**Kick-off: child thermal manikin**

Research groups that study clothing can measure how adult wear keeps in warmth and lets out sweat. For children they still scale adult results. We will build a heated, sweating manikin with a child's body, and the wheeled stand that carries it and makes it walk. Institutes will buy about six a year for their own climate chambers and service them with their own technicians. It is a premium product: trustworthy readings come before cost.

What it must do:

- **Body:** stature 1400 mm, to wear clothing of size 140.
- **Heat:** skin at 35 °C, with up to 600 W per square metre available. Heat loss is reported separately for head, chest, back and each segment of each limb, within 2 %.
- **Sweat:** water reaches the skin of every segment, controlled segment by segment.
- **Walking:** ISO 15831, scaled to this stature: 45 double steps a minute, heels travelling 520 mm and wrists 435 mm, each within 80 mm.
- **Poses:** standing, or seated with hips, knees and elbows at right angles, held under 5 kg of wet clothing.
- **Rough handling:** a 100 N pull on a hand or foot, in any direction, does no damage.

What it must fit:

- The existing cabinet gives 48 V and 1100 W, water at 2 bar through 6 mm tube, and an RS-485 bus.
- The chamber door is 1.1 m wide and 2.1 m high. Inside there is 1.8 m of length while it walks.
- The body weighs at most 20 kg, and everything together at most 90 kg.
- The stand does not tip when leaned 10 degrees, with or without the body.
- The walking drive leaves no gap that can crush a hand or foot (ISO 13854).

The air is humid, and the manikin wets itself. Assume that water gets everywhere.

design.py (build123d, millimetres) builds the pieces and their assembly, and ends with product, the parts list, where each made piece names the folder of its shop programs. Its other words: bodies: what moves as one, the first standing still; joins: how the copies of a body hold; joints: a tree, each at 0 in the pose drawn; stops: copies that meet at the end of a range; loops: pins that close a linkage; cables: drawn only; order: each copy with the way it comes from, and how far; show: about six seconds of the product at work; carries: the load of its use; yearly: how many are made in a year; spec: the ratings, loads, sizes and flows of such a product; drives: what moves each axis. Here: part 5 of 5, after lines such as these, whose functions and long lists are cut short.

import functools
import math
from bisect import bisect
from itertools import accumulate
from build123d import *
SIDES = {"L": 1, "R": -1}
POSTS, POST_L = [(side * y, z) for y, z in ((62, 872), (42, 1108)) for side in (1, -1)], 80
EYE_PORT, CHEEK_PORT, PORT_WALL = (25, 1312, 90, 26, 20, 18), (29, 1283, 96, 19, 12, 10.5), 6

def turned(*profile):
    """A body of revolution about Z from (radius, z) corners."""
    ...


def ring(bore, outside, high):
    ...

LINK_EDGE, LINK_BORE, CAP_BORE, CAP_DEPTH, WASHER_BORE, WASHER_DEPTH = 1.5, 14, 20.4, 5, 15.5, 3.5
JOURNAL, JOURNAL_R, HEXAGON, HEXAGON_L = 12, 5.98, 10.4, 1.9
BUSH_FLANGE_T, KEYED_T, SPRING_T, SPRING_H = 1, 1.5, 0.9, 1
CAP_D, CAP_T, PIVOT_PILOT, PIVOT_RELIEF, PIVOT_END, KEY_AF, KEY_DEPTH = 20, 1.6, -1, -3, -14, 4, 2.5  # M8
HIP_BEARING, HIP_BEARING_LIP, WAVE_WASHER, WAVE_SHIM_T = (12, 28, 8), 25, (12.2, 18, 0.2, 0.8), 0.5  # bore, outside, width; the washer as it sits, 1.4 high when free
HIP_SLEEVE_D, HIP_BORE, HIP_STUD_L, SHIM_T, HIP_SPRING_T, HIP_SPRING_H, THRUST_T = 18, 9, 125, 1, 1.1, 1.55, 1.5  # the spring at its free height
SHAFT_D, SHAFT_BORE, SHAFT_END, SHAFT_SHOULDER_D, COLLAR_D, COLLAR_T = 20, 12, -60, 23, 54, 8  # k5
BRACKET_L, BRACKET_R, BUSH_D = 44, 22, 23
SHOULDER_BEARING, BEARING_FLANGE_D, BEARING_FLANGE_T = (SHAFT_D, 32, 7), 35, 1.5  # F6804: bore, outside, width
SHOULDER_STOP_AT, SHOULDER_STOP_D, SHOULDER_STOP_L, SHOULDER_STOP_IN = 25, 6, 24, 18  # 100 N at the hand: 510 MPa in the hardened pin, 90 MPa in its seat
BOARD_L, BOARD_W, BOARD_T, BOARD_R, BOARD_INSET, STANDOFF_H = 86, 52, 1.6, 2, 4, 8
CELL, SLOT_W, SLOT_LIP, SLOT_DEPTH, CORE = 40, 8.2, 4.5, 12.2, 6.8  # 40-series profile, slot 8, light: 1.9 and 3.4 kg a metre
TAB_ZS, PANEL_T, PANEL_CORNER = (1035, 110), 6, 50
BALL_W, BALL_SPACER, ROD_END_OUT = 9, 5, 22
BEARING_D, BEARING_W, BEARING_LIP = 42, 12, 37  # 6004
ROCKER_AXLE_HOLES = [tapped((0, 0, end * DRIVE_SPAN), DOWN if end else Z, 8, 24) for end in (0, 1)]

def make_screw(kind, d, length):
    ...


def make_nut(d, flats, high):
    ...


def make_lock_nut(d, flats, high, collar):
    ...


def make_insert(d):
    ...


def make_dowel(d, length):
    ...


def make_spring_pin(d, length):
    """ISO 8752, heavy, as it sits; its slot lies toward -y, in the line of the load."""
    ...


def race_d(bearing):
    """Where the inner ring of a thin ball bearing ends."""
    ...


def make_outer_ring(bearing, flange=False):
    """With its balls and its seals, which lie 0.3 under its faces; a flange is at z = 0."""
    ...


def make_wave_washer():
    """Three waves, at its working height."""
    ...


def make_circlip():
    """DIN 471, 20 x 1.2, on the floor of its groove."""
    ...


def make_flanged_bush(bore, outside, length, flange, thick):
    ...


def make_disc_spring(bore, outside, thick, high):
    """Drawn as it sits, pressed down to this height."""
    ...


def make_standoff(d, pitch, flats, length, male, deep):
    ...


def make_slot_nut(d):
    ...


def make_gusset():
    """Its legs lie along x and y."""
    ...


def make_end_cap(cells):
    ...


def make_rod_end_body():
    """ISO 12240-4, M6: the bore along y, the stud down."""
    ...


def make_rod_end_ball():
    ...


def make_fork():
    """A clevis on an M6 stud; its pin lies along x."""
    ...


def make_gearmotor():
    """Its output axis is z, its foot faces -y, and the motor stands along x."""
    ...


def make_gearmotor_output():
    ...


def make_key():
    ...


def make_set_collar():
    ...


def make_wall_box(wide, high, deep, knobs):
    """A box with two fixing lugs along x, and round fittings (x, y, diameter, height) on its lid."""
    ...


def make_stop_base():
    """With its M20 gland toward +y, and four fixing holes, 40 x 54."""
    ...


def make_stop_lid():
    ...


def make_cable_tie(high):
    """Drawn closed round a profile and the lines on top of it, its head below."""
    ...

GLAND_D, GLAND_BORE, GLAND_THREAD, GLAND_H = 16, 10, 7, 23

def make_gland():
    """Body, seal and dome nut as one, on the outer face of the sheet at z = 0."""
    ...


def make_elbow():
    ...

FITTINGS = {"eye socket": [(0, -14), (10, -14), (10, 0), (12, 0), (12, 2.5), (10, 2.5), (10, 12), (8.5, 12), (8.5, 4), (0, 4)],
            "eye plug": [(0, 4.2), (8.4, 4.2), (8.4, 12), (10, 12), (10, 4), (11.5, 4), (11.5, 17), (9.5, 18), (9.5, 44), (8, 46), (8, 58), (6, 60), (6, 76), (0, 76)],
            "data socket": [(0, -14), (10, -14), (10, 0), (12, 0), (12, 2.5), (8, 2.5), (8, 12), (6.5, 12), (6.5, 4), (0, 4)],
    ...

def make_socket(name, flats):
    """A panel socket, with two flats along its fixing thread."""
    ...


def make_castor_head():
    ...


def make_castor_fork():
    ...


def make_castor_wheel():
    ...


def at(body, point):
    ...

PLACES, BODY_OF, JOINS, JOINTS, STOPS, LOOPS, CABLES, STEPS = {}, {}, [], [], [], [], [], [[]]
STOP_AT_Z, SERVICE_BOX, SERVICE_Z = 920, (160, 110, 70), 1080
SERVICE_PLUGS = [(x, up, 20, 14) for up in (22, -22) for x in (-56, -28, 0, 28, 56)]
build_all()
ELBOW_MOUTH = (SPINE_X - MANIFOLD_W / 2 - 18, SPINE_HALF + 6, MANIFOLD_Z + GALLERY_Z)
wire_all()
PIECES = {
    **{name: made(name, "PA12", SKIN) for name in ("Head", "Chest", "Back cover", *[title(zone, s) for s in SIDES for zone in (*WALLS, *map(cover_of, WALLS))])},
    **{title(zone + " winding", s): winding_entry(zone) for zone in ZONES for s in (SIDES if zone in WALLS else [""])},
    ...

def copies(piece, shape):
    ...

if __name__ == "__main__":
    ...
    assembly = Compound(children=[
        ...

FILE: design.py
        *copies("Clinch nut M4", turned(*FITTINGS["clinch nut"])),  # Clinch nut M4
        *copies("Set screw M5x6", make_screw("ISO4026", 5, 6)),  # Set screw M5x6
        *copies("Set screw M6x6", make_screw("ISO4026", 6, 6)),  # Set screw M6x6
        *copies("Lock nut M6", make_lock_nut(6, 10, 5.2, 1.8)),  # Lock nut M6
        *copies("Lock nut M8", make_lock_nut(8, 13, 6.8, 2.4)),  # Lock nut M8
        *copies("Jam nut M6", make_nut(6, 10, 3)),  # Jam nut M6
        *copies("Insert M5", make_insert(5)),  # Insert M5
        *copies("Insert M6", make_insert(6)),  # Insert M6
        *copies("Insert M3", make_insert(3)),  # Insert M3
        *copies("Shoulder stop pin", make_dowel(SHOULDER_STOP_D, SHOULDER_STOP_L)),  # Shoulder stop pin
        *copies("Crank pin", make_spring_pin(5, 40)),  # Crank pin
        *copies("Post pin", make_spring_pin(6, 40)),  # Post pin
        *copies("Bearing inner ring", ring(20, 27, BEARING_W)),  # Bearing inner ring
        *copies("Bearing outer ring", ring(27.1, BEARING_D, BEARING_W)),  # Bearing outer ring
        *copies("Link washer", ring(5.3, 15, 1.2)),  # Link washer
        *copies("Pivot bush", make_flanged_bush(JOURNAL, LINK_BORE, 3, CAP_D, BUSH_FLANGE_T)),  # Pivot bush
        *copies("Hip bearing inner ring", ring(HIP_BEARING[0], race_d(HIP_BEARING), HIP_BEARING[2])),  # Hip bearing inner ring
        *copies("Hip bearing outer ring", make_outer_ring(HIP_BEARING)),  # Hip bearing outer ring
        *copies("Shoulder bearing inner ring", ring(SHAFT_D, race_d(SHOULDER_BEARING), SHOULDER_BEARING[2])),  # Shoulder bearing inner ring
        *copies("Shoulder bearing outer ring", make_outer_ring(SHOULDER_BEARING, True)),  # Shoulder bearing outer ring
        *copies("Circlip", make_circlip()),  # Circlip
        *copies("Wave washer", make_wave_washer()),  # Wave washer
        *copies("Bearing shim", ring(HIP_BEARING[0] + 0.05, WAVE_WASHER[1], WAVE_SHIM_T)),  # Bearing shim
        *copies("Thrust washer", ring(JOURNAL + 0.2, 24, THRUST_T)),  # Thrust washer
        *copies("Rocker bush", make_flanged_bush(20.04, BUSH_D, 16.5, 30, 1.5)),  # Rocker bush
        *copies("Disc spring", make_disc_spring(8.2, 16, SPRING_T, SPRING_H)),  # Disc spring
        *copies("Hip spring", make_disc_spring(10.2, CAP_D, HIP_SPRING_T, HIP_SPRING_H)),  # Hip spring
        *copies("Hip shim", ring(14, CAP_D, SHIM_T)),  # Hip shim
        *copies("Board standoff", make_standoff(3, 0.5, 5.5, STANDOFF_H, 6, 6)),  # Board standoff
        *copies("Cover post", make_standoff(5, 0.8, 8, POST_L, 14, 10)),  # Cover post
        *copies("Water elbow", make_elbow()),  # Water elbow
        *copies("Eye nut", make_nut(20, 23, 3)),  # Eye nut
        *copies("Cheek nut", make_nut(12, 15, 3)),  # Cheek nut
        *copies("Fork", make_fork()),  # Fork
        *copies("Rod end", make_rod_end_body()),  # Rod end
        *copies("Rod end ball", make_rod_end_ball()),  # Rod end ball
        *copies("Ball spacer", ring(6.2, 9, BALL_SPACER)),  # Ball spacer
        *copies("Panel spacer", ring(6.4, 12, (CELL - PANEL_T) / 2)),  # Panel spacer
        *copies("Slot nut M6", make_slot_nut(6)),  # Slot nut M6
        *copies("Slot nut M8", make_slot_nut(8)),  # Slot nut M8
        *copies("Gusset", make_gusset()),  # Gusset
        *copies("End cap", make_end_cap(1)),  # End cap
        *copies("Wide end cap", make_end_cap(2)),  # Wide end cap
        *copies("Set collar", make_set_collar()),  # Set collar
        *copies("Key", make_key()),  # Key
        *copies("Gearmotor", make_gearmotor()),  # Gearmotor
        *copies("Gearmotor output", make_gearmotor_output()),  # Gearmotor output
        *copies("Stop station", make_stop_base()),  # Stop station
        *copies("Cable gland", make_gland()),  # Cable gland
        *copies("Gland nut", make_nut(GLAND_D, 22, 5)),  # Gland nut
        *copies("Stop lid", make_stop_lid()),  # Stop lid
        *copies("Boom tie", make_cable_tie(2 * CELL)),  # Boom tie
        *copies("Beam tie", make_cable_tie(CELL)),  # Beam tie
        *copies("Service box", make_wall_box(*SERVICE_BOX, SERVICE_PLUGS)),  # Service box
        *copies("Castor head", make_castor_head()),  # Castor head
        *copies("Castor fork", make_castor_fork()),  # Castor fork
        *copies("Castor wheel", make_castor_wheel()),  # Castor wheel
        *copies("Eye socket", make_socket("eye socket", EYE_PORT[5])),  # Eye socket
        *copies("Eye plug", turned(*FITTINGS["eye plug"])),  # Eye plug
        *copies("Plug boot", turned(*FITTINGS["plug boot"])),  # Plug boot
        *copies("Data socket", make_socket("data socket", EYE_PORT[5])),  # Data socket
        *copies("Data plug", turned(*FITTINGS["data plug"])),  # Data plug
        *copies("Data boot", turned(*FITTINGS["plug boot"])),  # Data boot
        *copies("Wrist connector", turned(*FITTINGS["wrist connector"])),  # Wrist connector
        *copies("Line connector", turned(*FITTINGS["line connector"])),  # Line connector
        *copies("Port plug", turned(*FITTINGS["port plug"])),  # Port plug
        *copies("Cheek socket", make_socket("cheek socket", CHEEK_PORT[5])),  # Cheek socket
        *copies("Cheek plug", turned(*FITTINGS["cheek plug"])),  # Cheek plug
        *copies("Valve", turned(*FITTINGS["valve"])),  # Valve
        *copies("Barb", turned(*FITTINGS["barb"])),  # Barb
        *copies("Splitter", turned(*FITTINGS["splitter"])),  # Splitter
        *copies("Stop button", turned(*FITTINGS["stop button"])),  # Stop button
        *copies("Step sensor", turned(*FITTINGS["step sensor"])),  # Step sensor
        *copies("Skin sensor", turned(*FITTINGS["skin sensor"])),  # Skin sensor
    ])

BODY_COPIES = {"frame": []}
for copy, body in BODY_OF.items():
    BODY_COPIES.setdefault(body, []).append(copy)
HELD = {f"{joint} {s}": 0 for joint in ("elbow", "knee", "ankle") for s in SIDES}
BENT = {f"{joint} {s}": angle for joint, angle in (("elbow", -30), ("knee", 15), ("ankle", -8)) for s in SIDES}

product = {
    "name": "Child thermal sweating manikin on its walking stand",
    "yearly": 6,
    "pieces": PIECES,
    "bodies": BODY_COPIES,
    "joins": JOINS,
    "joints": JOINTS,
    "stops": STOPS,
    "loops": LOOPS,
    # 200 W at 1500 rpm through 30:1 at 67 % give 25 N m; lightly loaded it reaches 60 rpm. A throw of 50 swings the legs 21 and the arms about 30 degrees each way:
    # the heels travel 500 and the wrists 390 to 420, where ISO 15831, scaled to this stature, asks 520 and 435, each within 80.
    # It walks with hips and shoulders unlocked: their bearings leave 0.3 W in the figure at 45 double steps a minute, against the 70 to 120 W that it loses when clothed.
    # The limbs' weight and inertia ask 3 N m at 60 rpm, and stiff clothing about 2 more. The speed controller's current limit is set to 10 N m: it stops the motor when a limb snags,
    # and when the mean over a turn passes 1 N m more than was taught for that clothing, as it does if a pose lock is left on.
    "drives": [{"joint": "crank", "by": ["Gearmotor-1", "Gearmotor output-1"], "rated": 25, "peak": 45, "speed": 360}],
    # Supply, isolated, from the control cabinet by way of the service box:
    #   48 V, 18 A: heaters (835 W). Right eye plug, four pairs, one to each zone board (5 A at most, fused 8 A).
    #   Each heater has a fuse of its own (1, 1, 1.5 or 4 A) and a MOSFET in its 48 V side, so that its leads are dead when it is off. Leads and contacts bear 3 A, and 6 A on the 4 A channel.
    #   12 V, 0.25 A and 5 V, 20 mA: made on each board from its 48 V, for its logic and its valves; a MOSFET and a pair of leads to each valve.
    #   RS-485 bus: left eye plug, looped from board to board, with a PTC and a suppressor diode in each line.
    #   48 V, 5 A (9 A peak): the gear motor, from the cabinet's speed controller; the step sensor (12 V) reports each turn on a lead of its own.
    #   Each zone's nickel wire, 0.2 under the paint, gives the mean temperature of its skin, and a flush thermistor checks it; the board reads both against a 4.096 V reference.
    #   It reads each heater's shunt with an 18-bit converter, and its 48 V against the same reference: power to 1 %. The boards are varnished.
    #   The stop button drops the contactor of heaters, pump and motor.
    # Water comes in at the right cheek and fills the manifold; the purge line of the left cheek is shut in the cabinet. A valve and a splitter feed the pores of each zone.
    "cables": CABLES,
    "order": STEPS[0],
    "show": [{"move": {"crank": 720, **HELD}, "seconds": 2.7, "steady": True}, {"move": BENT, "seconds": 0.8}, {"move": HELD, "seconds": 0.8},
             {"move": {"crank": 1440, **HELD}, "seconds": 2.7, "steady": True}],
    "carries": [{"on": ["Chest-1"], "newtons": 50}],  # wet clothing
    "spec": {"grams": 69000, "volts": 48, "watts": 1100,
             # The skin is held at 35 C and switched off at 50 C; at full power the heater wire runs 1 K above it (900 W a square metre at most, through 1 mm at 1 W/m K), and its cut-out opens at 60 C.
             "hot": {f"{name}-1": 60 for name in PIECES if " winding" in name},
             "flows": [{"of": "water", "bar": 2, "bore": 3, "in": at("frame", (ELBOW_MOUTH[0] + 2, -ELBOW_MOUTH[1], ELBOW_MOUTH[2])), "out": at("frame", (ELBOW_MOUTH[0] + 2, *ELBOW_MOUTH[1:]))}]},
}
